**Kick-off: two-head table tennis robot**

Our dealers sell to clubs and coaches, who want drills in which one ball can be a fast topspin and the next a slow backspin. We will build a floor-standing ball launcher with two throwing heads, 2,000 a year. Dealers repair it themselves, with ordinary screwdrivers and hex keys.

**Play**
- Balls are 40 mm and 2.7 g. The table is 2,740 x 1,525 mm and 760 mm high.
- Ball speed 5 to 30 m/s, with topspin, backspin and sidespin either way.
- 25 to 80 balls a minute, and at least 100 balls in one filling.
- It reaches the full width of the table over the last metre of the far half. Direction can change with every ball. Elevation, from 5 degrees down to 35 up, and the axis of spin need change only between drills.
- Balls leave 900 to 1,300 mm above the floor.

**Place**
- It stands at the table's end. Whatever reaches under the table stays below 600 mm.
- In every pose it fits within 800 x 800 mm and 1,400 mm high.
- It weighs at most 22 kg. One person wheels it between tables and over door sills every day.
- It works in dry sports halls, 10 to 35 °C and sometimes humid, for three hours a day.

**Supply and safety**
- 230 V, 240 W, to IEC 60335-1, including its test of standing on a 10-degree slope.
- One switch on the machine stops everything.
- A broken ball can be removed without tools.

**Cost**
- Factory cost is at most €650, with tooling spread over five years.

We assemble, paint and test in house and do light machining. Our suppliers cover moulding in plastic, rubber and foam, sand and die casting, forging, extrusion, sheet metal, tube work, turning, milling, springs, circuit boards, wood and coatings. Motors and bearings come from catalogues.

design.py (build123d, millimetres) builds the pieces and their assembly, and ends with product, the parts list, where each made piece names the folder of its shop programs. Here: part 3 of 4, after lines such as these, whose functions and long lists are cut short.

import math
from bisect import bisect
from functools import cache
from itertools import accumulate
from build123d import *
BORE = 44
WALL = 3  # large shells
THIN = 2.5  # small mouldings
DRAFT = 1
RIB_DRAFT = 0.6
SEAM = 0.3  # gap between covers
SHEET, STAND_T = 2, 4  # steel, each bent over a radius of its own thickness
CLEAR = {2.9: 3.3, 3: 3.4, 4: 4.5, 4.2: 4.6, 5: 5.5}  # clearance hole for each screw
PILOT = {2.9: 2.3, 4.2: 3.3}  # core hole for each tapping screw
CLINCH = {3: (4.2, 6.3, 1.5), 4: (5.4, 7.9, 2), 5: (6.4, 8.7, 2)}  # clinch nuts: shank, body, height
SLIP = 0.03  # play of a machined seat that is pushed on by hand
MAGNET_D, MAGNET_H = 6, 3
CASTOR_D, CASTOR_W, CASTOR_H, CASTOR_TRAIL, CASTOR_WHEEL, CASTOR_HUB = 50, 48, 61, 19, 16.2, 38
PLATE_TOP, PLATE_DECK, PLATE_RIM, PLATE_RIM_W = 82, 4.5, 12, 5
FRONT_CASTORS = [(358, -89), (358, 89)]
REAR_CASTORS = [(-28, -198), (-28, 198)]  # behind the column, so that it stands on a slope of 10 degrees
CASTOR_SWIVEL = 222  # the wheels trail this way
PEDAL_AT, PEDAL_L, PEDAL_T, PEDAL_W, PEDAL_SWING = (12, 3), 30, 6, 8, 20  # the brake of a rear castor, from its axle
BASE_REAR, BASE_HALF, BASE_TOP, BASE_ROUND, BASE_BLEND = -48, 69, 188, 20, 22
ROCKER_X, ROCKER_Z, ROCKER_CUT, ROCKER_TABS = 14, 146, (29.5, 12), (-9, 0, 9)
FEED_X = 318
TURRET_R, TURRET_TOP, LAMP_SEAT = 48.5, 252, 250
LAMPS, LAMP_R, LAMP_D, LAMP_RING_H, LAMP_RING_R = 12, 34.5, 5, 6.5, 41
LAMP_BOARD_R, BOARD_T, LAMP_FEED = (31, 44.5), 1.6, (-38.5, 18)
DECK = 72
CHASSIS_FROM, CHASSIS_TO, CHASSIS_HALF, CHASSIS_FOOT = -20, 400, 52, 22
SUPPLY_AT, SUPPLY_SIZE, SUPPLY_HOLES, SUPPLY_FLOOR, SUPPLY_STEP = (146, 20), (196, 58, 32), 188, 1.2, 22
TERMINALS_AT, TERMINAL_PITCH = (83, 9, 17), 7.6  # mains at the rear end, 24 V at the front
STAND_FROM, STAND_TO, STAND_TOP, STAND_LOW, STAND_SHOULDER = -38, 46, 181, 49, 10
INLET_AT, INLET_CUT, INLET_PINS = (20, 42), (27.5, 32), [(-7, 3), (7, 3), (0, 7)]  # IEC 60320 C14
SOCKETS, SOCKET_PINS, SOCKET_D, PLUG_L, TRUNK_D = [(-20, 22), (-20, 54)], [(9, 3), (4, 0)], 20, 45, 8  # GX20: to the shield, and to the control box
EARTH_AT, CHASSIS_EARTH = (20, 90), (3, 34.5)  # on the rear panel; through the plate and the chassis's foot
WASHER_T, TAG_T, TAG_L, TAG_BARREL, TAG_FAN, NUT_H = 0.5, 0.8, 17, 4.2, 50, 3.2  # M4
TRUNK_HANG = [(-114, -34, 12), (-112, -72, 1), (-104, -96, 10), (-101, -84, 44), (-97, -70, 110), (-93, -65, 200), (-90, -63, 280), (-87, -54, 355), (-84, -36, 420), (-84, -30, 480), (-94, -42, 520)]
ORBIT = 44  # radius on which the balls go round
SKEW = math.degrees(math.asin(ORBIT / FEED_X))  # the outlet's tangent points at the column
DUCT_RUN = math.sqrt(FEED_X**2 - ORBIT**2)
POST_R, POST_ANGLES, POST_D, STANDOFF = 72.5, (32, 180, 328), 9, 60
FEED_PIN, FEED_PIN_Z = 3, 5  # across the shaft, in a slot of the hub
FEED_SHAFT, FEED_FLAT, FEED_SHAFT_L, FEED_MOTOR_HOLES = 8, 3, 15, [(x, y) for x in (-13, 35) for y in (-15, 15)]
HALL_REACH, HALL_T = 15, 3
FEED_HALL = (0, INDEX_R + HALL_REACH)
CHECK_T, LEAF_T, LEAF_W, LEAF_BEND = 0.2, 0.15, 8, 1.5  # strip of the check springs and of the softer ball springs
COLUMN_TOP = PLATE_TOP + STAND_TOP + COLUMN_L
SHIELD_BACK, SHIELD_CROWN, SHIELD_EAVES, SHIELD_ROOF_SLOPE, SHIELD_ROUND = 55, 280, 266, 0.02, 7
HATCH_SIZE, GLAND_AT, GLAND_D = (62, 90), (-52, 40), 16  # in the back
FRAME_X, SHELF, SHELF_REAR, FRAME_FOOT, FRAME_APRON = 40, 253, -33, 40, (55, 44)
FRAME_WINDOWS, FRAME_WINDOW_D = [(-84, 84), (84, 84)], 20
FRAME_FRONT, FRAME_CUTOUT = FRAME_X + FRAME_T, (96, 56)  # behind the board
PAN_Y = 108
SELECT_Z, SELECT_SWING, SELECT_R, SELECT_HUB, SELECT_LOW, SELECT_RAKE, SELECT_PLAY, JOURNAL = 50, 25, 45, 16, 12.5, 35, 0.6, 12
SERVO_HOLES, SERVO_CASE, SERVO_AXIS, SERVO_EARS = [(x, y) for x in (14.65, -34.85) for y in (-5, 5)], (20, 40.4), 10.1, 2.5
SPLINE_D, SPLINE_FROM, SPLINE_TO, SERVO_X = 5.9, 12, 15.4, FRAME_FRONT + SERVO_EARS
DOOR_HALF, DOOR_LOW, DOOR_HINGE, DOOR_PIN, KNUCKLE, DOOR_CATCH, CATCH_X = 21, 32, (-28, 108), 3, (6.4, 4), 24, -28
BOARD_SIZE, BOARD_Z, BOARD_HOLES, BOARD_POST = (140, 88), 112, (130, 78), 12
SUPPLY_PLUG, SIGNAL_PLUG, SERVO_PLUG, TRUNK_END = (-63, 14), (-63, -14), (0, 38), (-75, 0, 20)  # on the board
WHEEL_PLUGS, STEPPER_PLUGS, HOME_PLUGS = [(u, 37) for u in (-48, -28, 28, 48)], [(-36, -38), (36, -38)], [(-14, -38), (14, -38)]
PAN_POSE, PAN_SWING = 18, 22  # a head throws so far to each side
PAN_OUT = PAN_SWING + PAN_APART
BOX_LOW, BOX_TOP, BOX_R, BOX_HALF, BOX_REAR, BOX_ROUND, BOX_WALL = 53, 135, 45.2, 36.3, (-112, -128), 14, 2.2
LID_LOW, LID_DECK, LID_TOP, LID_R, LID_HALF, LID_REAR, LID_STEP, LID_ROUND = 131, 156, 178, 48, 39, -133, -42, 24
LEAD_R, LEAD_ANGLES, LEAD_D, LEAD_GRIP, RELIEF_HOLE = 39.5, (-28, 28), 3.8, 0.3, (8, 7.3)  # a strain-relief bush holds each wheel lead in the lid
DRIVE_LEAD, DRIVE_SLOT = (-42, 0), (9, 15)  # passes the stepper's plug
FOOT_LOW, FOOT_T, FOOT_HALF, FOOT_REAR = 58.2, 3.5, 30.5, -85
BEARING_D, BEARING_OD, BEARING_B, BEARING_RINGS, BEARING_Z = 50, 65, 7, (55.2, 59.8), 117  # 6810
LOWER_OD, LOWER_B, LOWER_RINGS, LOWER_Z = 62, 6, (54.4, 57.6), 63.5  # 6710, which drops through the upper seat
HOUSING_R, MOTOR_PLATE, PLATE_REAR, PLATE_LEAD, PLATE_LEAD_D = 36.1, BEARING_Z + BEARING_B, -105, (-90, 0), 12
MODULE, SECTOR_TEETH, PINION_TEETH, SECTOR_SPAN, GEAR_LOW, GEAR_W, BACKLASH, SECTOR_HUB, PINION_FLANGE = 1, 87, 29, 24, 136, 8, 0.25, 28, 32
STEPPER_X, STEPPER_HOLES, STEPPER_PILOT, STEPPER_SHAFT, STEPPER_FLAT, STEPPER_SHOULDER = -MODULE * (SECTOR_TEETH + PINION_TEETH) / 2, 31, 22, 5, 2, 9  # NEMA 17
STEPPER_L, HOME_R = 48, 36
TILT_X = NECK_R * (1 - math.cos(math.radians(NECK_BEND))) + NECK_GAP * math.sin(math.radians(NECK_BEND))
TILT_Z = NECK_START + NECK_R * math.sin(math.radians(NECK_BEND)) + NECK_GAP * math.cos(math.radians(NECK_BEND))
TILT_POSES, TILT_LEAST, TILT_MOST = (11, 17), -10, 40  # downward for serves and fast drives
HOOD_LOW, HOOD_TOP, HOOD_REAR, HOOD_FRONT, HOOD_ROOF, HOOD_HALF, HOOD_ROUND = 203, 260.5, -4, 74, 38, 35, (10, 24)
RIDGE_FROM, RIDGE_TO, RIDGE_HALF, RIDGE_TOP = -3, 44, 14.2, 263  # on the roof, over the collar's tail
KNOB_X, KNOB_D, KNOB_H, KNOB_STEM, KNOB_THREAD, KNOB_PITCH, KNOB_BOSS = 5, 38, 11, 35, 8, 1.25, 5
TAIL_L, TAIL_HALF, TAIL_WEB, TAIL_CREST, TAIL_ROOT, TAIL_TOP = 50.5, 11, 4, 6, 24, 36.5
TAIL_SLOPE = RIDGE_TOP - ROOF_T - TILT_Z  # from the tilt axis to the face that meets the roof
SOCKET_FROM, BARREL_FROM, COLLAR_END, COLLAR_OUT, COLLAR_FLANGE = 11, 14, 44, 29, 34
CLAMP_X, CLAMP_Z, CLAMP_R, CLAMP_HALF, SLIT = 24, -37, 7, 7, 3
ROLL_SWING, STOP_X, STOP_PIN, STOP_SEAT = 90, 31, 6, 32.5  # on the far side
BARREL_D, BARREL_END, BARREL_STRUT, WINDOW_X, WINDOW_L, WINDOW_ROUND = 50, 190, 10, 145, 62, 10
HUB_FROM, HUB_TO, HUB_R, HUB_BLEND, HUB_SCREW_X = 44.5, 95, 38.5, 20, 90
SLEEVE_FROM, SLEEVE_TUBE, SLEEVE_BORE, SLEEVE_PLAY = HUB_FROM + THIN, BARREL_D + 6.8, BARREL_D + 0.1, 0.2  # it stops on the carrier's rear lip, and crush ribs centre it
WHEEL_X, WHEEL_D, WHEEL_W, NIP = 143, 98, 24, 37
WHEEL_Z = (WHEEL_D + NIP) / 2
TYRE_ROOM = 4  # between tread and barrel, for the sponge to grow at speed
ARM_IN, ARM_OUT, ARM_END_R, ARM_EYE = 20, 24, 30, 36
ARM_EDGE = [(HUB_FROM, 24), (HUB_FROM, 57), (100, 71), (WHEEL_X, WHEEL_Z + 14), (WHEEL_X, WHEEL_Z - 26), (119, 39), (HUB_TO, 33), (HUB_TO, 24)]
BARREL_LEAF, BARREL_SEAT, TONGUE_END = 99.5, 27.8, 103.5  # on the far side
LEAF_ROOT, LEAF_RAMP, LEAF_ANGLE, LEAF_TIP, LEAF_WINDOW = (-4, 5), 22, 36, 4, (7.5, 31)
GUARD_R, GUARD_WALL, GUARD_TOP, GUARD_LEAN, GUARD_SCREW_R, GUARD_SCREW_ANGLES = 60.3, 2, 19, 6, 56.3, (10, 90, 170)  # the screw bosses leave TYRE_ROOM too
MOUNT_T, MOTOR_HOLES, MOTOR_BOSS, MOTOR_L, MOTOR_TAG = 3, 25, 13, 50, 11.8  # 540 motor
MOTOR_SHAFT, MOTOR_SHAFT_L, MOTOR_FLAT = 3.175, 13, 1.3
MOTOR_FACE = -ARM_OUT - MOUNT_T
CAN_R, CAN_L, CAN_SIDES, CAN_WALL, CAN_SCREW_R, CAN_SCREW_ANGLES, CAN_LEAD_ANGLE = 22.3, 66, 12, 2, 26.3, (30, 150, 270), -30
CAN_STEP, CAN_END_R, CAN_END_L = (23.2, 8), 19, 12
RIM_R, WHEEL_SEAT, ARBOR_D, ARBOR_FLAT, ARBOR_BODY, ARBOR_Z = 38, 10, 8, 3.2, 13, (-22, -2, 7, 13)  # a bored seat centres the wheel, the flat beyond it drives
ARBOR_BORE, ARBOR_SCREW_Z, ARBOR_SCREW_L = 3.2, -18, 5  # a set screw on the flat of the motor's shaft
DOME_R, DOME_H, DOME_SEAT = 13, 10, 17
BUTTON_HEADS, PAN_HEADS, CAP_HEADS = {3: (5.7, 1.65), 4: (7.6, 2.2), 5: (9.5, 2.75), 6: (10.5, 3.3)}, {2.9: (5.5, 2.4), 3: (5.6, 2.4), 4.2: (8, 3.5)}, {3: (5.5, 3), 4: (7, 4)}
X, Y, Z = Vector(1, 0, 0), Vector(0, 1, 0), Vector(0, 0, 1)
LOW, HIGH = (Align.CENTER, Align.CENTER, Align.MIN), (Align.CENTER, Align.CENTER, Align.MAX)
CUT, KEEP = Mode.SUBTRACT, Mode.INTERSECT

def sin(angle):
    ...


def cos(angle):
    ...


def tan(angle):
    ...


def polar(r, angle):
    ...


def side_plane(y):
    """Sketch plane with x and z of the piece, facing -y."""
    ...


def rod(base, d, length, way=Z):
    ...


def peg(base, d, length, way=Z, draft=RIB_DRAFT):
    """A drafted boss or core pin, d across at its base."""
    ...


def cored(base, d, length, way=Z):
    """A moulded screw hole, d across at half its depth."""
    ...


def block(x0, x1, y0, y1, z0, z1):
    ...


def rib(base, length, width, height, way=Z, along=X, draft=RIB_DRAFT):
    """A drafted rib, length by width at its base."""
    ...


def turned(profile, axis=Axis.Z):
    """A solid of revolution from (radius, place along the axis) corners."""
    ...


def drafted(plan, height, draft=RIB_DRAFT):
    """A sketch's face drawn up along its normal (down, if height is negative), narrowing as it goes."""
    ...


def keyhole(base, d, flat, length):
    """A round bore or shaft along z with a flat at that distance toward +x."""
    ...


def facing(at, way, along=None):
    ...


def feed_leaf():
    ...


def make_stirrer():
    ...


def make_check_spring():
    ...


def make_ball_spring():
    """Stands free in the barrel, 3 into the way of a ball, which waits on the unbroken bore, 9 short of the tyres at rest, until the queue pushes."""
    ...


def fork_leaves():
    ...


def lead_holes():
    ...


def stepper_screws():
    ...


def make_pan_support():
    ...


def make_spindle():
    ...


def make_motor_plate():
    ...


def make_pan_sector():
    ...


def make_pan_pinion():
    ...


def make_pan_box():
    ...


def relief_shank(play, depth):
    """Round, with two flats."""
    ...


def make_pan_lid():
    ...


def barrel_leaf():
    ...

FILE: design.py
def make_barrel():
    outer, inner = BARREL_D / 2, BORE / 2
    with BuildPart() as barrel:
        add(turned([(inner, BARREL_FROM), (outer - 0.5, BARREL_FROM), (outer, BARREL_FROM + 0.5), (outer, BARREL_END - 0.5), (outer - 0.5, BARREL_END), (inner, BARREL_END)], Axis.X))
        with BuildSketch(side_plane(0)):
            with Locations((WINDOW_X, 0)):
                with GridLocations(0, 2 * BARREL_STRUT + BARREL_D, 1, 2):
                    RectangleRounded(WINDOW_L, BARREL_D, WINDOW_ROUND)
            with Locations((WHEEL_X, -WHEEL_Z), (WHEEL_X, WHEEL_Z)):
                Circle(WHEEL_D / 2 + TYRE_ROOM)  # relieves each window's rear end, and spares the bore on which the ball waits
        extrude(amount=outer, both=True, mode=CUT)
        with BuildSketch(side_plane(outer)):
            with Locations((BARREL_LEAF + sum(LEAF_WINDOW) / 2, 0)):
                RectangleRounded(LEAF_WINDOW[1] - LEAF_WINDOW[0], LEAF_W + 2, 3)
        extrude(amount=outer, mode=CUT)
        add(block(STOP_X - STOP_PIN / 2 - 0.1, STOP_X + STOP_PIN / 2 + 0.1, -STOP_PIN / 2, outer, -outer, outer), mode=CUT)  # the stop screw runs here
        add([rod((HUB_SCREW_X, -outer, 0), 3, BARREL_D, Y), rod((BARREL_LEAF, 0, 0), 3, outer, Y)], mode=CUT)  # M3
    return barrel.part


def hub_plan(radius, flat, x):
    """A circle, squared off toward each arm."""
    with BuildSketch(Plane.YZ.offset(x)) as plan:
        Circle(radius)
        for side in (-1, 1):
            Polygon((0, 0), (0, side * radius), (-side * flat, side * (radius + flat * tan(DRAFT))), (-side * flat, 0), align=None)
    return plan.sketch


def hub_room(inset):
    return drafted(hub_plan(HUB_R - WALL - inset, ARM_IN - SEAM - inset, HUB_TO), SLEEVE_FROM - HUB_TO, 0.5)


def hub_blend():
    """The hub flows into the outer face of the upper arm."""
    centre = Vector(-ARM_OUT - HUB_BLEND, math.sqrt((HUB_R + HUB_BLEND) ** 2 - (ARM_OUT + HUB_BLEND) ** 2))
    with BuildSketch(Plane.YZ.offset(HUB_FROM)) as section:
        Polygon(centre, (0, 0), (-ARM_IN, centre.Y), align=None)
        with Locations(centre):
            Circle(HUB_BLEND + 0.02, mode=CUT)
    return extrude(section.sketch, HUB_TO - HUB_FROM, X, mode=Mode.PRIVATE)


def wheel_seats():
    """Each wheel's middle: z along its shaft from the motor, y toward its guard."""
    return [Rot(turn, 0, 0) * facing((WHEEL_X, 0, WHEEL_Z), Y, -X) * Rot(0, 0, GUARD_LEAN) for turn in (0, 180)]


def can_screws():
    return [polar(CAN_SCREW_R, angle) for angle in CAN_SCREW_ANGLES]


def guard_screws():
    return [polar(GUARD_SCREW_R, angle) for angle in GUARD_SCREW_ANGLES]


@cache
def carrier_moulding():
    with BuildPart() as arm:
        with BuildSketch(side_plane(-ARM_OUT)) as outline:
            Polygon(*ARM_EDGE[::-1], align=None)
            fillet(outline.vertices().filter_by(lambda v: (v.X, v.Y) == ARM_EDGE[1]), 6)
            with Locations((WHEEL_X, WHEEL_Z)):
                Circle(ARM_END_R)
                Circle(ARM_EYE / 2, mode=CUT)
        extrude(amount=ARM_IN - ARM_OUT)
    with BuildPart() as carrier:
        extrude(hub_plan(HUB_R, ARM_OUT - 1, HUB_FROM), HUB_TO - HUB_FROM)
        add([part.rotate(Axis.X, turn) for part in (arm.part, hub_blend()) for turn in (0, 180)])
        for seat in wheel_seats():
            add([seat * peg((x, y, -ARM_IN), 6.4, 6) for x, y in can_screws()])
            add([seat * cored((x, y, -ARM_OUT), PILOT[2.9], 10) for x, y in can_screws()], mode=CUT)
        add([hub_room(0), rod((HUB_FROM, 0, 0), SLEEVE_TUBE, THIN, X)], mode=CUT)
    return carrier.part


def make_carrier():
    with BuildPart() as carrier:
        add(carrier_moulding())
        add(rod((HUB_SCREW_X, -HUB_R, 0), CLEAR[3], 2 * HUB_R, Y), mode=CUT)
    return carrier.part


@cache
def sleeve_moulding():
    length = HUB_TO - SLEEVE_FROM
    with BuildPart() as sleeve:
        add([rib((HUB_TO, 0, 0), 2 * HUB_R, width, length, -X, along) for width, along in ((6, Y), (2, Z))])  # crush ribs
        add(hub_room(0), mode=KEEP)
        add(hub_room(SLEEVE_PLAY))
        add(drafted(hub_plan(HUB_R - WALL - THIN - 0.4, ARM_IN - THIN - 1, SLEEVE_FROM), length - WALL, 0.5), mode=CUT)
        add(peg((HUB_TO, 0, 0), SLEEVE_TUBE, HUB_TO - HUB_FROM, -X, DRAFT))
        add([rib((HUB_TO - 1, y, 0), 5.4, 7, length - 1, -X, Z) for y in (-30, 30)])  # the screws go through these
        add(rib((HUB_TO, BARREL_SEAT - THIN, 0), 2 * THIN + 0.1, LEAF_W + 2, TONGUE_END - HUB_TO, X, Y))  # seat of the ball spring
        add(peg((TONGUE_END, 0, 0), BARREL_D - 0.2, TONGUE_END - HUB_FROM, -X, 0.5), mode=CUT)  # stock for boring
    return sleeve.part


def make_sleeve():
    with BuildPart() as sleeve:
        add(sleeve_moulding())
        add(rod((0, 0, 0), SLEEVE_BORE, WHEEL_X, X), mode=CUT)
        add([rod((HUB_SCREW_X, -HUB_R, 0), CLEAR[3], 2 * HUB_R, Y), rod((BARREL_LEAF, 0, 0), CLEAR[3], HUB_R, Y)], mode=CUT)
    return sleeve.part


def half_disc(radius, z):
    with BuildSketch(Plane.XY.offset(z)) as plan:
        Circle(radius)
        split(bisect_by=Plane.XZ, keep=Keep.BOTTOM)
    return plan.sketch


def make_motor_mount():
    with BuildPart() as mount:
        with BuildSketch(Plane.XY.offset(MOTOR_FACE)):
            add(half_disc(GUARD_R, 0))
            Circle(ARM_END_R + 1)
            Circle(MOTOR_BOSS / 2 + 0.05, mode=CUT)
            with Locations(*motor_screws()):
                Circle(CLEAR[3] / 2, mode=CUT)
            with Locations(*can_screws(), *guard_screws()):
                Circle(CLEAR[2.9] / 2, mode=CUT)
        extrude(amount=MOUNT_T)
        add(peg((0, 0, -ARM_OUT), ARM_EYE - SEAM, WALL, draft=3))  # its pilot in the arm sets the gap between the wheels
        add(peg((0, 0, -ARM_OUT), ARM_EYE - 4.4, WALL, draft=-DRAFT), mode=CUT)
    return mount.part


def can_body(wall):
    end = MOTOR_FACE - CAN_L + wall
    with BuildSketch(Plane.XY.offset(MOTOR_FACE)) as plan:
        RegularPolygon(CAN_R - wall, CAN_SIDES, rotation=180 / CAN_SIDES)
    with BuildSketch(Plane.XY.offset(MOTOR_FACE)) as tunnel:  # for the lead
        with Locations(Rot(0, 0, CAN_LEAD_ANGLE) * Pos(CAN_R - 7.5, 0)):
            SlotCenterToCenter(12, LEAD_D + 1.6 + 2 * (CAN_WALL - wall))
    with BuildPart() as body:
        add(drafted(plan.sketch, wall - CAN_L, 0.5))
        neck, r = end + CAN_END_L - wall / 2, CAN_END_R - wall
        add(turned([(0, MOTOR_FACE), (r + 10, MOTOR_FACE), (r + 10, neck + 10), (r, neck), (r - 0.3, end + 1.5), (r - 1.8, end), (0, end)]), mode=KEEP)
        add(drafted(tunnel.sketch, wall + 2 - CAN_L, 0.5))
    return body.part


def can_notch():
    """Narrower than the lead, which it grips."""
    half = (LEAD_D - LEAD_GRIP) / 2
    return rib((CAN_R + 3, 0, MOTOR_FACE), 12, 2 * half + 0.1, 10, -Z).rotate(Axis.Z, CAN_LEAD_ANGLE)


def make_motor_cover():
    with BuildPart() as cover:
        add([can_body(0), rod((0, 0, MOTOR_FACE), 2 * ARM_END_R, THIN, -Z), peg((0, 0, MOTOR_FACE), 2 * CAN_STEP[0], CAN_STEP[1], -Z, DRAFT), rod((0, 0, MOTOR_FACE - CAN_L), CAN_END_R, 1, -Z)])
        add([can_body(CAN_WALL), can_notch()], mode=CUT)
        add([rod((x, y, MOTOR_FACE), CLEAR[2.9], THIN, -Z) for x, y in can_screws()], mode=CUT)
        with Locations((0, 0, MOTOR_FACE - CAN_L)):
            with PolarLocations(CAN_END_R - 6.5, 6):
                Cylinder(1.5, 3 * CAN_WALL, mode=CUT)  # vents
    return cover.part


def guard_body(wall):
    return peg((0, 0, -ARM_OUT - wall), 2 * (GUARD_R - wall), GUARD_TOP + ARM_OUT)

def make_wheel_guard():
    height = GUARD_TOP + ARM_OUT
    with BuildPart() as guard:
        add(guard_body(0))
        fillet(guard.edges().sort_by(Axis.Z)[-1], 1.5)
        add(guard_body(GUARD_WALL), mode=CUT)
        split(bisect_by=Plane.XZ, keep=Keep.BOTTOM)
        add([peg((x, y, -ARM_OUT), 5.8, height - 1, draft=-0.5) for x, y in guard_screws()])
        add([cored((x, y, -ARM_OUT), PILOT[2.9] + 0.1, 12) for x, y in guard_screws()], mode=CUT)
        add([peg((x, y, GUARD_TOP), 3.2, height - 14, -Z, 0.5) for x, y in guard_screws()], mode=CUT)
        add(rod((0, 0, 0), 2 * DOME_R + 4, GUARD_TOP), mode=CUT)
    return guard.part


def arbor_steps():
    """Radius and height of each corner of its outside, from the body to the tip."""
    _, shoulder, step, end = ARBOR_Z
    seat, tip = (WHEEL_SEAT - SLIP) / 2, ARBOR_D / 2
    return [(ARBOR_BODY / 2, shoulder), (seat, shoulder), (seat, step - 0.5), (seat - 0.5, step), (tip, step), (tip, end - 0.5), (tip - 0.5, end)]


def make_arbor():
    start, _, step, end = ARBOR_Z
    depth = MOTOR_FACE + MOTOR_SHAFT_L - start  # it stops on the shaft's end
    with BuildPart() as arbor:
        add(turned([(0, start), (ARBOR_BODY / 2, start), *arbor_steps(), (0, end)]))
        add(block(ARBOR_FLAT, ARBOR_D, -ARBOR_D, ARBOR_D, step, end), mode=CUT)
        add([rod((0, 0, start), ARBOR_BORE, depth), rod((0, 0, start), 3, depth + 1.2), peg((0, 0, start), ARBOR_BORE + 0.6, 1, draft=45)], mode=CUT)
        add(rod((0, 0, ARBOR_SCREW_Z), 3, ARBOR_BODY, X), mode=CUT)  # M3
        add([rod((0, 0, end), 4, 10, -Z), rod((0, 0, end), 3.3, 13, -Z)], mode=CUT)  # M4
    return arbor.part


def hub_dome(wall):
    radius = (DOME_R**2 + DOME_H**2) / (2 * DOME_H)
    with BuildPart() as dome:
        with Locations((0, 0, WHEEL_W / 2 + DOME_H - radius)):
            Sphere(radius - wall)
        add(rod((0, 0, WHEEL_W / 2 - THIN), 2 * radius, DOME_H + THIN), mode=KEEP)
    return dome.part


def hub_hollow():
    """All inside the middle of the hub's wall."""
    return rod((0, 0, -WHEEL_W / 2), 2 * RIM_R - 2, WHEEL_W - THIN / 2).fuse(hub_dome(THIN / 2))


@cache
def hub_moulding():
    face, (_, shoulder, step, end) = WHEEL_W / 2, ARBOR_Z
    with BuildPart() as hub:
        add([peg((0, 0, 0), 2 * RIM_R, face, way, DRAFT) for way in (Z, -Z)] + [hub_dome(0)])
        add([peg((0, 0, -face), 2 * (RIM_R - 2), WHEEL_W - THIN, draft=DRAFT), hub_dome(THIN)], mode=CUT)
        add(peg((0, 0, shoulder), WHEEL_SEAT + 4, DOME_SEAT + 2 - shoulder, draft=-RIB_DRAFT))
        with BuildPart():
            add([rib((0, 0, DOME_SEAT + 2), 2 * RIM_R - 2.4, 1.9, DOME_SEAT + 2, -Z, Vector(polar(1, angle))) for angle in (0, 60, 120)])
            add(hub_hollow(), mode=KEEP)
        add([peg((0, 0, shoulder), WHEEL_SEAT - 0.3, step + 0.5 - shoulder), peg((0, 0, shoulder), WHEEL_SEAT + 0.6, 1, draft=30)], mode=CUT)  # stock for boring, lead-in
        with BuildSketch(Plane.XY.offset(step)):
            Circle(ARBOR_D / 2 + 0.18)
            with Locations((ARBOR_FLAT + 0.18, 0)):
                Rectangle(ARBOR_D, ARBOR_D, align=(Align.MIN, Align.CENTER), mode=CUT)
        extrude(amount=end + 0.5 - step, taper=RIB_DRAFT, mode=CUT)
        add([rod((0, 0, 0), CLEAR[4], DOME_SEAT), rod((0, 0, DOME_SEAT), 8.4, DOME_H)], mode=CUT)
    return hub.part


def make_wheel_hub():
    with BuildPart() as hub:
        add(hub_moulding())
        add(rod((0, 0, ARBOR_Z[2] + 0.5), WHEEL_SEAT, WHEEL_W, -Z), mode=CUT)
    return hub.part


def make_tyre():
    with BuildPart() as tyre:
        Cylinder(WHEEL_D / 2, WHEEL_W)
        fillet(tyre.edges().filter_by(GeomType.CIRCLE), 2)
        Hole(RIM_R + 0.05)
    return tyre.part


# ---------------------------------------------------------------- bought parts


def hexagon(across, z, height):
    with BuildPart() as bar:
        with BuildSketch(Plane.XY.offset(z)):
            RegularPolygon(across / 2, 6, major_radius=False)
        extrude(amount=height)
    return bar.part


@cache
def make_screw(kind, d, length):
    head, high = {"button": BUTTON_HEADS, "pan": PAN_HEADS, "tapping": PAN_HEADS, "cap": CAP_HEADS}[kind][d]
    tip, point = (0.1 * d, 0.8 * d) if kind == "tapping" else (0.39 * d, 0.12 * d)
    side, crown = {"button": (0.2, 0.22), "cap": (0.9, 0.45)}.get(kind, (0.5, 0.31))
    with BuildPart() as screw:
        with BuildSketch(Plane.XZ):
            with BuildLine():
                Polyline((crown * head, high), (0, high), (0, -length), (tip, -length), (d / 2, point - length), (d / 2, 0), (head / 2, 0), (head / 2, side * high))
                RadiusArc((head / 2, side * high), (crown * head, high), -head / 2)
            make_face()
        revolve(axis=Axis.Z)
        if kind in ("button", "cap"):
            add(hexagon(0.62 * d, high, -0.6 * high), mode=CUT)
        else:
            with Locations((0, 0, high)):
                for turn in (0, 90):
                    Box(0.5 * head, 0.22 * d, 0.6 * high, rotation=(0, 0, turn), align=HIGH, mode=CUT)
    return screw.part


@cache
def make_nut(d, across, height, collar=0):
    with BuildPart() as nut:
        add(hexagon(across, 0, height))
        if collar:
            add(rod((0, 0, height), across - 0.6, collar))
        add(rod((0, 0, 0), d, height + collar), mode=CUT)
    return nut.part


@cache
def make_bush(outer, bore, start, end):
    """Heat-set inserts, spacers and clinch standoffs."""
    with BuildPart() as bush:
        add(turned([(bore / 2, start), (outer / 2, start), (outer / 2, end), (bore / 2, end)]))
    return bush.part


@cache
def make_clinch_nut(d):
    shank, body, height = CLINCH[d]
    with BuildPart() as nut:
        add(turned([(d / 2, -0.9), (shank / 2, -0.9), (shank / 2, 0), (body / 2, 0), (body / 2, height), (d / 2, height)]))
    return nut.part


@cache
def make_pin(d, length, edge=0.1):
    """Dowels and magnets."""
    with BuildPart() as pin:
        Cylinder(d / 2, length, align=LOW)
        chamfer(pin.edges().filter_by(GeomType.CIRCLE), edge * d)
    return pin.part


def make_standoff():
    with BuildPart() as standoff:
        add(hexagon(7, 0, STANDOFF).rotate(Axis.Z, 30))
        add([rod((0, 0, z), 4, 10) for z in (0, STANDOFF - 10)], mode=CUT)
    return standoff.part


def make_castor_stem():
    with BuildPart() as stem:
        add([rod((0, 0, -25.5), 8, 40.5), hexagon(12.8, 0, -3)])
    return stem.part


def castor_axle(side):
    """A wheel's inner face, z pointing out."""
    return facing((CASTOR_TRAIL, side * (CASTOR_W / 2 - CASTOR_WHEEL), CASTOR_D / 2 - CASTOR_H), Y * side)


def pedal_pivot():
    """x along the pedal, y along its pin."""
    return Pos(CASTOR_TRAIL + PEDAL_AT[0], 0, CASTOR_D / 2 - CASTOR_H + PEDAL_AT[1])


def pedal_tongue(play):
    half = PEDAL_W / 2 + play
    return [block(0, PEDAL_L / 2, -half, half, -PEDAL_T / 2, PEDAL_T / 2), rod((0, -half, 0), PEDAL_T + 2 * play, 2 * half, Y), rod((0, -half - 2, 0), 3 + 2 * play, 2 * half + 4, Y)]


def make_castor_pedal():
    """Trodden down, it locks both wheels."""
    with BuildPart() as pedal:
        add(rib((PEDAL_L / 2, 0, 0), PEDAL_T, CASTOR_W - 2 * CASTOR_WHEEL - 0.6, PEDAL_L / 2, X, Z, 2))
        fillet(pedal.faces().sort_by(Axis.X)[-1].edges(), 2)
        add(pedal_tongue(0))
    return pedal.part


def make_castor_hood(brake):
    axle, gap = CASTOR_D / 2 - CASTOR_H, CASTOR_W - 2 * CASTOR_WHEEL - 0.6
    with BuildPart() as hood:
        with BuildSketch(Plane.XZ):
            with Locations((CASTOR_TRAIL, axle)):
                Circle(CASTOR_D / 2 + 3)
                Rectangle(3 * CASTOR_D, 3 * CASTOR_D, rotation=25, align=(Align.CENTER, Align.MAX), mode=CUT)
        extrude(amount=CASTOR_W / 2 - 9, both=True)
        add([rod((0, 0, -3.2), gap + 3, CASTOR_D / 2, -Z), rod((CASTOR_TRAIL, -gap / 2, axle), (0.9 if brake else 0.6) * CASTOR_D, gap, Y)])
        if brake:
            add([pedal_pivot() * Rot(0, turn, 0) * room for turn in (0, PEDAL_SWING) for room in pedal_tongue(0.1)], mode=CUT)
        add([castor_axle(side) * rod((0, 0, -0.3), CASTOR_D + 2, CASTOR_W) for side in (-1, 1)], mode=CUT)
        add(rod((CASTOR_TRAIL, 4 - CASTOR_W / 2, axle), 6, CASTOR_W - 8, Y))
        add(rod((0, 0, 0), 8.2, 25.7, -Z), mode=CUT)
    return hood.part


def make_castor_wheel():
    with BuildPart() as wheel:
        Cylinder(CASTOR_HUB / 2, CASTOR_WHEEL, align=LOW)
        fillet(wheel.edges().sort_by(Axis.Z)[-1], 1)
        add(rod((0, 0, 0), 6.2, CASTOR_WHEEL - 3.9), mode=CUT)
    return wheel.part


def make_castor_tread():
    with BuildPart() as tread:
        Cylinder(CASTOR_D / 2, CASTOR_WHEEL - 0.5, align=LOW)
        fillet(tread.edges().filter_by(GeomType.CIRCLE), 2.5)
        add(rod((0, 0, 0), CASTOR_HUB, CASTOR_WHEEL), mode=CUT)
    return tread.part


def terminals(end):
    """Tops of the supply's screw terminals: L, N and earth at the rear end, 0 V and 24 V at the front."""
    (x, y, z), count = TERMINALS_AT, 3 if end < 0 else 2
    return [(end * x, y + (k - (count - 1) / 2) * TERMINAL_PITCH, z) for k in range(count)]


def make_supply():
    length, width, height = SUPPLY_SIZE
    with BuildPart() as supply:
        Box(length, width, SUPPLY_FLOOR, align=LOW)
        Box(length - 2 * SUPPLY_STEP, width, height, align=LOW)
        for end in (-1, 1):
            with Locations(*[(x, y, 0) for x, y, _ in terminals(end)]):
                Box(11, TERMINAL_PITCH, TERMINALS_AT[2] - 2.5, align=LOW)
                Cylinder(2.8, TERMINALS_AT[2], align=LOW)
        with Locations((0, 0, height)):
            with GridLocations(16, 24, 9, 2):
                Box(4, 18, 2, mode=CUT)  # vents
        with GridLocations(SUPPLY_HOLES, 0, 2, 1):
            Hole(CLEAR[4] / 2)
    return supply.part


def make_feed_motor():
    with BuildPart() as motor:
        with BuildSketch():
            with Locations((11, 0)):
                RectangleRounded(58, 40, 3)
        extrude(amount=-33)
        add([rod((0, 0, 0), 13, 1), rod((40, 0, -16.5), 31.5, 52, X), rod((92, 0, -16.5), 12.6, 2.4, X)])
        add([block(92, 100, y - 0.25, y + 0.25, -17.9, -15.1) for y in (-10.4, 10.4)])  # tags
        add([rod((0, 0, 1), FEED_SHAFT + 0.1, 31, -Z), *(rod((x, y, 0), 4, 6, -Z) for x, y in FEED_MOTOR_HOLES)], mode=CUT)
    return motor.part


def make_feed_shaft():
    with BuildPart() as shaft:
        add([rod((0, 0, -29.9), FEED_SHAFT, 32.9), keyhole((0, 0, 3), FEED_SHAFT, FEED_FLAT, FEED_SHAFT_L - 3)])
        add(rod((0, -FEED_SHAFT, FEED_PIN_Z + SHEET), FEED_PIN - 0.02, 2 * FEED_SHAFT, Y), mode=CUT)
    return shaft.part


def make_hall_switch():
    with BuildPart() as switch:
        with BuildSketch():
            with Locations((HALL_REACH / 2 - 1, 0)):
                RectangleRounded(HALL_REACH + 8, 9, 2)
            Circle(3.2 / 2, mode=CUT)
        extrude(amount=HALL_T)
    return switch.part


def make_inlet():
    width, height = INLET_CUT
    with BuildPart() as inlet:
        add([block(-15.5, 15.5, -18, 18, 0, 3), block(0.3 - width / 2, width / 2 - 0.3, 0.3 - height / 2, height / 2 - 0.3, -24, 0)])
        with BuildSketch(Plane.XY.offset(3)):
            Polygon((-12.3, -3.3), (12.3, -3.3), (12.3, 8.3), (7.3, 13.3), (-7.3, 13.3), (-12.3, 8.3), align=None)
        extrude(amount=-16.5, mode=CUT)
        for x, y in INLET_PINS:
            add([block(x - 1, x + 1, y - 2, y + 2, -14, 1.5), block(x - 0.4, x + 0.4, y - 3.15, y + 3.15, -32, -24)])
        add(block(-12, 12, -14, -6.5, 2, 3), mode=CUT)  # fuse drawer
        for side in (-1, 1):
            with BuildSketch(Plane.XZ):
                Polygon((side * (width / 2 - 0.5), -SHEET - 0.1), (side * (width / 2 + 0.7), -SHEET - 0.1), (side * (width / 2 - 0.5), -9), align=None)
            extrude(amount=4, both=True)
    return inlet.part


def make_switch_housing():
    length, width = (size / 2 - 0.15 for size in ROCKER_CUT)
    with BuildPart() as housing:
        add([block(-16, 16, -7.5, 7.5, 0, 2), block(-length, length, -width, width, -14, 0)])
        add([block(x - 0.4, x + 0.4, -2.4, 2.4, -21, -14) for x in ROCKER_TABS])
        add(block(-11, 11, -4.5, 4.5, -4, 2), mode=CUT)
        for side in (-1, 1):
            with BuildSketch(Plane.XZ):
                Polygon((side * length, -WALL - 0.1), (side * (length + 0.8), -WALL - 0.1), (side * length, -11), align=None)
            extrude(amount=3, both=True)
    return housing.part


def make_rocker():
    with BuildPart() as rocker:
        with BuildSketch(Plane.XZ):
            Polygon((-10.8, -4), (10.8, -4), (10.8, 2.2), (0, 2.8), (-10.8, 5.5), align=None)
        extrude(amount=4.3, both=True)
    return rocker.part


def make_socket(ring, middle, pin=0):
    with BuildPart() as socket:
        add(turned([(0, -8.5), (SOCKET_D / 2, -8.5), (SOCKET_D / 2, -2.5), (12, -2.5), (12, 0), (SOCKET_D / 2, 0), (SOCKET_D / 2, 13), (8.5, 13), (8.5, 1), (0, 1)]))
        with Locations((0, 0, -8.5)):
            for radius, count in [(5.5, ring)] + [(2, middle)] * bool(middle):
                with PolarLocations(radius, count):
                    Cylinder(0.75, 5, align=HIGH)  # solder cups
                    if pin:
                        Cylinder(pin / 2, 19.5, align=LOW)
    return socket.part


def make_plug():
    with BuildPart() as plug:
        add(turned([(0, 0), (8.35, 0), (8.35, 12), (SOCKET_D / 2, 12), (SOCKET_D / 2, 3.5), (11.75, 3.5), (11.75, 15.6), (10.5, 15.6), (10.5, 34), (7, 37), (7, PLUG_L), (TRUNK_D / 2 + 0.2, PLUG_L), (TRUNK_D / 2 + 0.2, 25), (0, 25)]))
    return plug.part


def make_ring_terminal():
    with BuildPart() as tag:
        add([rod((0, 0, 0), 8, TAG_T), block(0, 9, -1.8, 1.8, 0, TAG_T), rod((8, 0, TAG_BARREL / 2), TAG_BARREL, TAG_L - 8, X)])
        add(rod((0, 0, 0), 4.3, TAG_T), mode=CUT)
    return tag.part


def make_toothed_washer():
    with BuildPart() as washer:
        with BuildSketch():
            Circle(8 / 2)
            Circle(4.3 / 2, mode=CUT)
            with PolarLocations(4, 8):
                Rectangle(1.6, 1, mode=CUT)
        extrude(amount=WASHER_T)
    return washer.part


def make_gland():
    with BuildPart() as gland:
        add([turned([(0, -8), (GLAND_D / 2, -8), (GLAND_D / 2, 3.5), (7.6, 3.5), (7.6, 5.5), (10.6, 5.5), (10.6, 19), (7.6, 25), (0, 25)]), hexagon(19, 0, 3.5)])
        add(rod((0, 0, -8), TRUNK_D, 33), mode=CUT)
    return gland.part


def make_strain_relief():
    barb = RELIEF_HOLE[0] / 2
    with BuildPart() as bush:
        add([rod((0, 0, 0), 9.5, 2.2), relief_shank(0.1, BOX_WALL + 0.1)])
        add(turned([(0, -BOX_WALL - 0.1), (barb + 0.4, -BOX_WALL - 0.1), (barb - 0.7, -7.5), (0, -7.5)]))
        add([block(side * (RELIEF_HOLE[1] - 0.1) / 2, side * 2 * barb, -barb, barb, -8, 0) for side in (-1, 1)], mode=CUT)
        Hole(LEAD_D / 2)
    return bush.part


def make_set_screw():
    with BuildPart() as screw:
        add(turned([(0, 0), (1.5, 0), (1.5, 0.36 - ARBOR_SCREW_L), (1.15, -ARBOR_SCREW_L), (0, -ARBOR_SCREW_L)]))
        add(hexagon(1.5, 0, -2), mode=CUT)
    return screw.part


def make_grommet(hole, bore, flange, panel):
    with BuildPart() as grommet:
        add([rod((0, 0, z), flange, 2) for z in (0, -panel - 2)])
        fillet(grommet.edges(), 0.8)
        add(rod((0, 0, 0), hole, panel, -Z))
        add(rod((0, 0, 2), bore, panel + 4, -Z), mode=CUT)
    return grommet.part


def make_lamp():
    with BuildPart() as lamp:
        Cylinder(LAMP_D / 2, 8.6, align=LOW)
        fillet(lamp.edges().sort_by(Axis.Z)[-1], LAMP_D / 2 - 0.1)
        Cylinder(2.9, 1, align=LOW)
        with GridLocations(0, 2.54, 1, 2):
            Box(0.5, 0.5, 4, align=HIGH)
    return lamp.part


def make_servo():
    width, length = SERVO_CASE
    with BuildPart() as servo:
        add([block(SERVO_AXIS - length, SERVO_AXIS, -width / 2, width / 2, -26.7, 10), block(-37.35, 17.15, -width / 2, width / 2, 0, SERVO_EARS), rod((0, 0, 10), 13, 1.6)])
        add([rod((0, 0, 9.6), SPLINE_D + 0.2, 2), *(rod((x, y, 0), 4.4, SERVO_EARS) for x, y in SERVO_HOLES)], mode=CUT)
    return servo.part


def make_servo_output():
    with BuildPart() as output:
        add(rod((0, 0, 9.6), SPLINE_D, SPLINE_TO - 9.6))
        add(rod((0, 0, SPLINE_TO), 3, 5, -Z), mode=CUT)
    return output.part


def make_bearing_ring(bore, outside, width):
    with BuildPart() as ring:
        Cylinder(outside / 2, width, align=LOW)
        Hole(bore / 2)
        chamfer(ring.edges().filter_by(GeomType.CIRCLE), 0.3)
    return ring.part


def make_bearing_outer(rings, outside, width):
    with BuildPart() as ring:
        add([make_bearing_ring(rings[1], outside, width), make_bush(rings[1] + 1, rings[0] + 0.1, 0.5, width - 0.5)])
    return ring.part


def make_stepper():
    with BuildPart() as motor:
        Box(42.3, 42.3, STEPPER_L, align=HIGH)
        chamfer(motor.edges().filter_by(Axis.Z), 4.5)
        Cylinder(STEPPER_PILOT / 2, 2, align=LOW)
        add([rod((0, 0, 2), STEPPER_SHAFT + 0.1, 30, -Z), *(rod((x - STEPPER_X, y, 0), 3, 4.5, -Z) for x, y in stepper_screws())], mode=CUT)
    return motor.part


def make_stepper_shaft():
    with BuildPart() as shaft:
        add([rod((0, 0, -27.9), STEPPER_SHAFT, 27.9 + STEPPER_SHOULDER), keyhole((0, 0, STEPPER_SHOULDER), STEPPER_SHAFT, STEPPER_FLAT, 15).rotate(Axis.Z, 90)])
    return shaft.part


def motor_screws():
    return [(-MOTOR_HOLES / 2, 0), (MOTOR_HOLES / 2, 0)]


def make_wheel_motor():
    with BuildPart() as motor:
        Cylinder(35.8 / 2, MOTOR_L, align=HIGH)
        fillet(motor.edges().filter_by(GeomType.CIRCLE), 0.9)
        add([rod((0, 0, 0), MOTOR_BOSS, 4.5), rod((0, 0, -MOTOR_L), MOTOR_BOSS, 3, -Z)])
        add([block(x - 0.2, x + 0.2, -1.8, 1.8, -MOTOR_L - 6, -MOTOR_L) for x in (-MOTOR_TAG, MOTOR_TAG)])
        add([rod((0, 0, 4.5), 3.22, 40, -Z), *(rod((x, y, 0), 3, 6, -Z) for x, y in motor_screws())], mode=CUT)
    return motor.part


def make_wheel_shaft():
    with BuildPart() as shaft:
        add([rod((0, 0, -35.4), MOTOR_SHAFT, 40.9), keyhole((0, 0, 5.5), MOTOR_SHAFT, MOTOR_FLAT, MOTOR_SHAFT_L - 5.5)])
    return shaft.part


def make_knob():
    """Its origin is the middle of the ball on the stud's tip."""
    under = KNOB_STEM - KNOB_THREAD / 2
    with BuildPart() as knob:
        with Locations((0, 0, under)):
            Cylinder(KNOB_D / 2, KNOB_H, align=LOW)
            chamfer(knob.edges().filter_by(GeomType.CIRCLE), 1)
            with PolarLocations(KNOB_D / 2 + 0.4, 30):
                Cylinder(0.9, KNOB_H, align=LOW, mode=CUT)
        add(rod((0, 0, -KNOB_THREAD / 2), KNOB_THREAD, KNOB_STEM))
        fillet(knob.edges().sort_by(Axis.Z)[0], KNOB_THREAD / 2 - 0.1)
    return knob.part


def knob_height(tilt):
    """Where the middle of the knob's ball stands when the tail bears on it at that tilt."""
    faces = [(TAIL_TOP, tilt), (TAIL_SLOPE, tilt - TILT_LEAST)]
    return TILT_Z + min((top + KNOB_THREAD / 2 - (TILT_X - KNOB_X) * sin(angle)) / cos(angle) for top, angle in faces)


# ---------------------------------------------------------------- where things stand

BASE = Pos(0, 0, PLATE_TOP)
FEED = BASE * Pos(FEED_X, 0, DECK)
CUP = FEED * Rot(0, 0, -SKEW)
DUCT = CUP * Pos(-DUCT_RUN, -ORBIT, 0)
FEED_MOTOR = FEED * Pos(0, 0, -SHEET)
SUPPLY = BASE * Pos(*SUPPLY_AT)
INLET = BASE * facing((BASE_REAR, *INLET_AT), -X, -Y)
SWITCH = BASE * facing((ROCKER_X, -BASE_HALF, ROCKER_Z), -Y, X)
SOCKET_SEATS = [BASE * facing((BASE_REAR + SHEET, y, z), -X) for y, z in SOCKETS]
EARTHS = [BASE * facing((BASE_REAR + SHEET, *EARTH_AT), X, -Y), BASE * facing((*CHASSIS_EARTH, SHEET), Z, -Y)]
EARTH_HEADS = [seat * facing((0, 0, -depth), -Z) for seat, depth in zip(EARTHS, (SHEET, SHEET + PLATE_DECK))]
UPPER_TAGS = TAG_T + NUT_H  # over the nut of the incoming earth
TAGS = [EARTHS[0] * Pos(0, 0, z) * Rot(0, 0, turn) for z, turn in ((0, TAG_FAN), (UPPER_TAGS, 0), (UPPER_TAGS + TAG_T, -TAG_FAN))] + [EARTHS[1] * Pos(0, 0, WASHER_T)]
LAMP_BOARD = BASE * Pos(0, 0, LAMP_SEAT)
CASTORS = [Pos(x, y, CASTOR_H) * Rot(0, 0, CASTOR_SWIVEL) for x, y in FRONT_CASTORS + REAR_CASTORS]
CASTOR_WHEELS = [castor * castor_axle(side) for castor in CASTORS for side in (-1, 1)]
PEDALS = [castor * pedal_pivot() for castor in CASTORS[2:]]
TOP = Pos(0, 0, COLUMN_TOP)
SERVO = TOP * facing((SERVO_X, 0, SELECT_Z), -X, Y)
SELECTOR = TOP * Pos(0, 0, SELECT_Z) * Rot(SELECT_SWING, 0, 0)
DOOR_EYES = [TOP * facing((DOOR_HINGE[0], side * (DOOR_HALF + SEAM + KNUCKLE[1]), DOOR_HINGE[1]), Y * side, Z) for side in (-1, 1)]
MAIN_BOARD = TOP * facing((FRAME_X + BOARD_POST, 0, BOARD_Z), X, Y)
GLAND = TOP * facing((-SHIELD_BACK, *GLAND_AT), -X)
PANS = [TOP * Pos(0, y, SHELF) for y in (-PAN_Y, PAN_Y)]
STEPPERS = [pan * Pos(STEPPER_X, 0, MOTOR_PLATE) for pan in PANS]
PINION_TURN = Rot(0, 0, -PAN_POSE * SECTOR_TEETH / PINION_TEETH)
HOME_SCREW = Vector(stepper_screws()[-1])
HOME = facing(HOME_SCREW + Z * (MOTOR_PLATE + SHEET), Z, Vector(-HOME_R, 0) - HOME_SCREW)
NECKS = [pan * Rot(0, 0, PAN_POSE) for pan in PANS]
HEADS = [neck * Pos(TILT_X, 0, TILT_Z) * Rot(0, -tilt, 0) for neck, tilt in zip(NECKS, TILT_POSES)]
WHEELS = [head * seat for head in HEADS for seat in wheel_seats()]
CHECKS = [CUP * feed_leaf(), *(TOP * seat for seat in fork_leaves())]
LEAVES = [head * barrel_leaf() for head in HEADS]
ARBOR_SCREWS = [wheel * facing((MOTOR_FLAT + ARBOR_SCREW_L, 0, ARBOR_SCREW_Z), X) for wheel in WHEELS]
STOPS = [head * facing((STOP_X, STOP_SEAT, 0), Y) for head in HEADS]


def point(frame, *local):
    return list((frame * Pos(*local)).position)


def toward(frame, local):
    return list((frame * Pos(local)).position - frame.position)


def up(frames, places, z):
    """Seats of screws that are driven from above."""
    return [frame * Pos(x, y, z) for frame in frames for x, y in places]


def down(frames, places, z):
    return [frame * facing((x, y, z), -Z) for frame in frames for x, y in places]


def across(places, x, way):
    """Seats on an upright face in the shield."""
    return [TOP * facing((x, y, z), way) for y, z in places]


def made(folder, material, finish, **words):
    return {"folder": folder, "material": material, "finish": finish, **words}


def unit(name, material, finish, grams, threads=()):
    return {"bought": name, "material": material, "finish": finish, "grams": grams} | ({"threads": list(threads)} if threads else {})


def thread(d, start, end, male=False, pitch=None):
    return {"male": male, "d": d, "pitch": pitch or {3: 0.5, 4: 0.7, 5: 0.8, 6: 1, 8: 1.25}[d], "from": list(start), "to": list(end)}


def batch(name, count, k=0):
    """The k-th lot of count copies."""
    return [f"{name}-{k * count + n + 1}" for n in range(count)]


def each(k, *names):
    return [f"{name}-{k + 1}" for name in names]


def put(copies, way, travel, frame=Location()):
    return {"put": [copies] if isinstance(copies, str) else copies, "from": toward(frame, way), "travel": travel}


def group(name, first, *steps):
    return {"group": name, "steps": [{"put": [first]}, *steps]}


def hinge(name, on, frame, axis=Z, at=(0, 0, 0), **words):
    return {"name": name, "type": "hinge", "on": on, "moves": name, "at": point(frame, *at), "axis": toward(frame, axis), **words}


def run(body, frame, *places):
    """Points of a cable; three more numbers give its direction there."""
    return [[body, point(frame, *p[:3]), *([toward(frame, Vector(p[3:]).normalized())] if p[3:] else [])] for p in places]


def cable(d, colour, *runs):
    return {"d": d, "finish": f"{colour} rubber", "through": [spot for part in runs for spot in part]}


SIDES = ["right", "left"]
WHEEL_NAMES = [f"{side} {level} wheel" for side in SIDES for level in ("upper", "lower")]


def head_bodies(k):
    side, wheels = SIDES[k], (2 * k, 2 * k + 1)
    return {
        f"{side} pan": each(k, "Spindle", "Pan sector", "Home magnet", "Left neck", "Right neck", "Tilt hood", "Knob insert", "Bearing inner ring", "Lower bearing inner ring") + batch("Neck screw", 3, k) + batch("Hood insert", 2, k) + batch("Hood screw", 2, k),
        f"{side} pinion": each(k, "Stepper shaft", "Pan pinion"),
        f"{side} knob": each(k, "Knob"),
        f"{side} tilt": each(k, "Tilt collar", "Stop insert", "Stop screw", "Clamp screw", "Clamp nut"),
        f"{side} roll": each(k, "Barrel", "Sleeve", "Carrier", "Ball spring", "Barrel spring screw") + batch("Hub screw", 2, k)
        + [copy for w in wheels for copy in each(w, "Motor mount", "Wheel motor", "Motor cover", "Wheel guard") + batch("Motor screw", 2, w) + batch("Motor cover screw", 3, w) + batch("Guard screw", 3, w)],
        **{WHEEL_NAMES[w]: each(w, "Wheel shaft", "Arbor", "Arbor screw", "Wheel hub", "Tyre", "Wheel screw") for w in wheels},
    }


def head_joints(k):
    side, tilt = SIDES[k], TILT_POSES[k]
    knob_travel = [360 * (z - knob_height(tilt)) / KNOB_PITCH for z in (knob_height(TILT_MOST), RIDGE_TOP + KNOB_BOSS + KNOB_THREAD)]
    pan = [-PAN_OUT, PAN_SWING] if side == "right" else [-PAN_SWING, PAN_OUT]
    return [
        hinge(f"{side} pan", "frame", PANS[k], range=[end - PAN_POSE for end in pan]),  # after homing, the controller never lets the heads come nearer than PAN_APART
        hinge(f"{side} pinion", "frame", STEPPERS[k]),
        hinge(f"{side} knob", f"{side} pan", NECKS[k], at=(KNOB_X, 0, HOOD_TOP), type="screw", pitch=KNOB_PITCH, range=knob_travel, comes_out=True),
        hinge(f"{side} tilt", f"{side} pan", HEADS[k], -Y, range=[TILT_LEAST - tilt, TILT_MOST - tilt]),
        hinge(f"{side} roll", f"{side} tilt", HEADS[k], X, range=[-ROLL_SWING, ROLL_SWING], holds_by=each(k, "Tilt collar", "Barrel")),
        *(hinge(WHEEL_NAMES[w], f"{side} roll", WHEELS[w], -Z) for w in (2 * k, 2 * k + 1)),  # a positive turn throws
    ]


def head_joins(k):
    pairs = [("Home magnet", "Pan sector", "press"), ("Pan pinion", "Stepper shaft", "press"), ("Left neck", "Spindle", "clamp"), ("Right neck", "Spindle", "clamp")]
    pairs += [("Bearing outer ring", "Pan support", "press"), ("Lower bearing outer ring", "Pan support", "press"), ("Bearing inner ring", "Spindle", "press")]
    pairs += [("Lower bearing inner ring", "Spindle", "glue")]  # retaining compound, so that nothing is pressed through the balls
    lots = [("Lid nut", "Motor plate", "press"), ("Strain relief", "Pan lid", "snap")]
    inserts = [each(k, "Stop insert", "Tilt collar"), each(k, "Knob insert", "Tilt hood"), *zip(batch("Hood insert", 2, k), each(k, "Right neck", "Left neck"))]
    return [
        *([*each(k, a, b), how] for a, b, how in pairs),
        *([copy, *each(k, holder), how] for name, holder, how in lots for copy in batch(name, 2, k)),
        *([*pair, "press"] for pair in inserts),  # the inserts are knurled and melted in
        *([*each(w, "Tyre", "Wheel hub"), "glue"] for w in (2 * k, 2 * k + 1)),
    ]


def pan_steps(k):
    screws = batch("Stepper screw", 3, k) + each(k, "Home switch screw")
    return [
        group(f"stepper {k}", f"Motor plate-{k + 1}", put(batch("Lid nut", 2, k), -Z, 10), put(each(k, "Plate grommet"), Z, 10), put(each(k, "Stepper", "Stepper shaft"), -Z, 30), put(each(k + 1, "Hall switch"), Z, 30), put(screws, Z, 15), put(each(k, "Pan pinion"), Z, 20)),
        group(f"sector {k}", f"Pan sector-{k + 1}", put(each(k, "Home magnet"), -Z, 10)),
        group(f"spindle {k}", f"Spindle-{k + 1}", put(each(k, "Bearing outer ring", "Bearing inner ring"), Z, 60)),
        group(
            f"pan {k}",
            f"Pan support-{k + 1}",
            put(each(k, "Lower bearing outer ring", "Lower bearing inner ring"), Z, 70),
            put(f"@spindle {k}", Z, 70),
            put(f"@stepper {k}", Z, 95),
            put(batch("Pan stop", 2, k), Z, 20),
            put(batch("Pan stop screw", 2, k) + batch("Motor plate screw", 2, k), Z, 25),
            put(f"@sector {k}", Z, 45),
            put(each(k, "Pan box"), -Z, 140),
            put(batch("Box screw", 2, k), -Z, 20),
            put(each(k, "Pan lid"), Z, 55),
            put(batch("Lid screw", 2, k), Z, 60),
        ),
        put(f"@pan {k}", Z, 20),
        put(batch("Support screw", 3, k), -Z, 20),
    ]


def wheel_groups(w):
    seat = WHEELS[w]
    return [
        group(f"motor {w}", f"Motor mount-{w + 1}", put(each(w, "Wheel motor", "Wheel shaft"), -Z, 20, seat), put(batch("Motor screw", 2, w), Z, 20, seat), put(each(w, "Arbor"), Z, 15, seat), put(each(w, "Arbor screw"), X, 10, seat)),
        group(f"wheel {w}", f"Wheel hub-{w + 1}", put(each(w, "Tyre"), Z, 40, seat)),
    ]


def wheel_steps(w):
    seat = WHEELS[w]
    return [
        put(f"@motor {w}", -Z, 45, seat),
        put(each(w, "Motor cover"), -Z, 65, seat),
        put(batch("Motor cover screw", 3, w), -Z, 20, seat),
        put(f"@wheel {w}", Z, 45, seat),
        put(each(w, "Wheel screw"), Z, 20, seat),
        put(each(w, "Wheel guard"), Z, 55, seat),
        put(batch("Guard screw", 3, w), -Z, 20, seat),
    ]


def head_steps(k):
    head, neck, screws, inserts = HEADS[k], NECKS[k], batch("Hub screw", 2, k), batch("Hood insert", 2, k)
    return [
        *wheel_groups(2 * k),
        *wheel_groups(2 * k + 1),
        *(group(f"{side} neck {k}", f"{side.title()} neck-{k + 1}", put(insert, Z, 15)) for side, insert in zip(SIDES, inserts)),
        group(f"collar {k}", f"Tilt collar-{k + 1}", put(each(k, "Stop insert"), Y, 15, head)),
        group(
            f"head {k}",
            f"Barrel-{k + 1}",
            put(each(k, "Sleeve"), -X, 100, head),
            put(each(k, "Carrier"), -X, 170, head),
            put(screws[0], -Y, 20, head),
            put(screws[1], Y, 20, head),
            put(each(k, "Ball spring"), Y, 20, head),
            put(each(k, "Barrel spring screw"), Y, 10, head),
            *wheel_steps(2 * k),
            *wheel_steps(2 * k + 1),
            put(f"@collar {k}", -X, 40, head),
            put(each(k, "Stop screw"), Y, 15, head),
            put(each(k, "Clamp screw"), -Y, 25, head),
            put(each(k, "Clamp nut"), Y, 15, head),
            put(f"@left neck {k}", Y, 40, neck),
        ),
        group(f"hood {k}", f"Tilt hood-{k + 1}", put(each(k, "Knob insert"), Z, 12)),
        {"put": [f"@head {k}"], "path": [toward(neck, Y * 12), [0, 0, 40]]},
        put(f"@right neck {k}", -Y, 32, neck),
        put(batch("Neck screw", 3, k), -Y, 35, neck),
        put(batch("Strain relief", 2, k), Z, 9),
        put(f"@hood {k}", Z, 65),
        put(batch("Hood screw", 2, k), Z, 35),
        put(each(k, "Knob"), Z, 30),
    ]


def wheel_lead(w):
    """Gripped by the motor cover and by the lid's bush; the free loop between them takes up pan, tilt and roll."""
    k, flip = w // 2, 1 - 2 * (w % 2)
    side, (x, y), (u, v), tunnel = SIDES[k], lead_holes()[w % 2], WHEEL_PLUGS[w], polar(CAN_R - 1.7, CAN_LEAD_ANGLE)
    tags, out, lane = MOTOR_FACE - MOTOR_L - 6, 2 * k - 1, abs(u) / 2
    over_hub = [(86, -41, 34), (80, -45, 6), (77, -43, -22), (74, -40, -54), (61, -34, -75), (44, -28, -68)] if flip > 0 else [(95, 42, -56), (88, 50, -83), (69, 50, -101), (50, 40, -90), (41, 29, -63)]
    return cable(
        LEAD_D,
        "black",
        run(f"{side} roll", WHEELS[w], (MOTOR_TAG, 0, tags), (*polar(CAN_R - 4, CAN_LEAD_ANGLE + 6), tags + 2), (*tunnel, tags + 14, 0, 0, 1), (*tunnel, MOTOR_FACE - 17, 0, 0, 1), (*polar(ARM_END_R + 2.5, CAN_LEAD_ANGLE), MOTOR_FACE - 5, *polar(1, CAN_LEAD_ANGLE), 0)),
        run(f"{side} roll", HEADS[k], *over_hub),
        run(f"{side} tilt", HEADS[k], (CLAMP_X + 6, -22 * flip, -46)),
        run("frame", PANS[k], (x, y, LID_DECK + 4, 0, 0, -1), (x, y, BOX_TOP, 0, 0, -1), (x, y, BOX_LOW - 4, 0, 0, -1), (FRAME_X + 3, 0.9 * y, 24), (FRAME_FRONT + 4, 0.8 * y, -5, 0, 0, -1)),
        run("frame", MAIN_BOARD, (out * (66 + lane), 112 - lane, 0), (u + out * 14, v + 30 + (24 - lane), 7), (u, v + 8, 7, 0, -1, 0), (u, v + 3, 7, 0, -1, 0)),
    )

def pan_lead(k, d, start, plug, shift):
    """From the pan box down behind the frame, and through its window to the board."""
    side, (y, z), x = 2 * k - 1, FRAME_WINDOWS[k], DRIVE_LEAD[0]
    return cable(
        d,
        "black",
        run("frame", PANS[k], *start, (x, shift, FOOT_LOW + 5, 0, 0, -1), (x, shift, BOX_LOW - 3, 0, 0, -1), (SHELF_REAR - 2.6, shift, 26, 0, 0, -1), (SHELF_REAR - 2.6, shift, -10, 0, 0, -1)),
        run("frame", TOP, (-33, side * 96 + shift, 150), (-10, y + shift, z + 8), (FRAME_X - 5, y + shift, z + 3, 1, 0, 0), (FRAME_FRONT + 5, y + shift, z + 3, 1, 0, 0)),
        run("frame", MAIN_BOARD, (side * 66, plug[1] + 12 + shift, 19), (plug[0] + side * 10, plug[1] + 4, 22), (*plug, 10, 0, 0, -1)),
    )


def base_wire(d, colour, *places):
    return cable(d, colour, run("frame", BASE, *places))


def in_base(frame, *local):
    return point(BASE.inverse() * frame, *local)


def base_cables():
    live, neutral, earth = (in_base(INLET, x, y, -32) for x, y in INLET_PINS)
    switched, common, lamp = (in_base(SWITCH, x, 0, -21) for x in ROCKER_TABS)
    incoming, to_supply, to_chassis, on_chassis = (in_base(seat, TAG_L, 0, TAG_BARREL / 2) for seat in TAGS)
    mains, output = ([in_base(SUPPLY, *top) for top in terminals(end)] for end in (-1, 1))
    cup = lambda k, n: in_base(SOCKET_SEATS[k], *polar(5.5, 360 * n / SOCKET_PINS[k][0]), -13.5)
    onto = lambda post: [(post[0] - 22, post[1], 26), post]
    round_to = lambda post, y: [(SUPPLY_AT[0], y, 22), (post[0] + 14, y, 22), (post[0] + 14 - y, post[1] - 14, 22), (post[0] + 12, post[1], 20), post]
    behind = CHASSIS_FROM - 5
    wires = [
        base_wire(2.4, "brown", live, (-4, 34, 54), (behind, 36, 70), (behind - 3, -20, 100), (-5, -36, ROCKER_Z - 10), common),
        base_wire(2.4, "brown", switched, (-6, -40, ROCKER_Z - 4), (behind - 6, -26, 108), (behind - 3, 42, 68), (0, 43, 46), *onto(mains[2])),
        base_wire(2.4, "blue", neutral, (10, 20, 40), *onto(mains[1])),
        base_wire(2.4, "blue", lamp, (14, -33, ROCKER_Z - 16), (behind, -14, 92), (behind, -1, 66), (-6, 5, 54), neutral),
        base_wire(2.4, "green", earth, (-5, 16, 57), (behind, 5, 64), (-38, 2, 69), incoming),
        base_wire(2.4, "green", to_supply, (-37, -7, 85), (-34, -8, 72), (-20, -2, 57), (16, 10, 44), *onto(mains[0])),
        base_wire(2.4, "green", to_chassis, (-37, -1, 108), (-35, -12, 98), (-36, -13, 76), (-27, -1, 38), (-8, 0, 14), (on_chassis[0] - 1, on_chassis[1] - 9, 6), on_chassis),
        base_wire(2.4, "black", cup(0, 0), (-5, -14, 24), *round_to(output[0], -14)),
        base_wire(2.4, "red", cup(0, 4), (-5, -22, 24), *round_to(output[1], -19)),
        base_wire(3, "grey", cup(0, 2), (-20, -19, 30), (-20, -19, 46), cup(1, 1)),
        base_wire(3, "grey", cup(0, 6), (behind, -34, 45), (behind, -34, 74), (10, -20, DECK + 3), (30, 14, DECK + 3), (46, 40, DECK + 3), (70, 45, DECK + 3), (FEED_X - 60, 45, DECK + 3), (FEED_X - 14, 45, DECK + 2), (FEED_X, FEED_HALL[1] + 5, DECK + 1.5, 0, -1, 0)),
        base_wire(3, "black", cup(0, 7), (behind - 4, -36, 45), (-41.5, -8, 120), (-41.5, -4, STAND_TOP - 5, 0, 0, 1), (-36, 0, BASE_TOP, 0, 0, 1), (*LAMP_FEED, LAMP_SEAT - 12, 0, 0, 1), (*LAMP_FEED, LAMP_SEAT, 0, 0, 1)),
    ]
    for n, y in ((1, -10.4), (3, 10.4)):
        tag = in_base(FEED_MOTOR, 100, y, -16.5)
        wires.append(base_wire(1.8, "red" if y > 0 else "black", cup(0, n), (20, -30 + y / 5, 40), (FEED_X - 60, 3 * y, 48), (tag[0] - 20, 2.8 * y, tag[2]), (tag[0] + 8, 2 * y, tag[2]), tag))
    return wires


def trunk_cable():
    (y, z), (window_y, window_z) = SOCKETS[0], FRAME_WINDOWS[0]
    return cable(
        TRUNK_D,
        "black",
        run("frame", BASE, (BASE_REAR - 26, y, z, -1, 0, 0), (BASE_REAR - PLUG_L, y, z, -1, 0, 0), *TRUNK_HANG),
        run("frame", GLAND, (0, 0, 26, 0, 0, -1), (0, 0, -10, 0, 0, -1)),
        run("frame", TOP, (0, window_y + 12, window_z - 24), (FRAME_X - 5, window_y, window_z - 3, 1, 0, 0), (FRAME_FRONT + 3, window_y, window_z - 3, 1, 0, 0)),
        run("frame", MAIN_BOARD, (window_y + 3, -18, 15), TRUNK_END),
    )


if __name__ == "__main__":
    button, tapping, pan_head = (lambda d, length, kind=kind: make_screw(kind, d, length) for kind in ("button", "tapping", "pan"))
    magnet, hall_switch, check_spring, ball_spring = make_pin(MAGNET_D, MAGNET_H, 0.03), make_hall_switch(), make_check_spring(), make_ball_spring()
    washer, relief, set_screw, pedal = make_toothed_washer(), make_strain_relief(), make_set_screw(), make_castor_pedal()
    stem, front_hood, rear_hood, castor_wheel, tread = make_castor_stem(), make_castor_hood(False), make_castor_hood(True), make_castor_wheel(), make_castor_tread()
    stirrer, standoff, lamp, earth_terminal, socket_nut = make_stirrer(), make_standoff(), make_lamp(), make_ring_terminal(), make_nut(SOCKET_D, 23, 2)
    support, spindle, motor_plate, sector, pinion, box, lid = make_pan_support(), make_spindle(), make_motor_plate(), make_pan_sector(), make_pan_pinion(), make_pan_box(), make_pan_lid()
    outer_ring, inner_ring, stepper, stepper_shaft = make_bearing_outer(BEARING_RINGS, BEARING_OD, BEARING_B), make_bearing_ring(BEARING_D, BEARING_RINGS[0], BEARING_B), make_stepper(), make_stepper_shaft()
    lower_outer, lower_inner = make_bearing_outer(LOWER_RINGS, LOWER_OD, LOWER_B), make_bearing_ring(BEARING_D, LOWER_RINGS[0], LOWER_B)
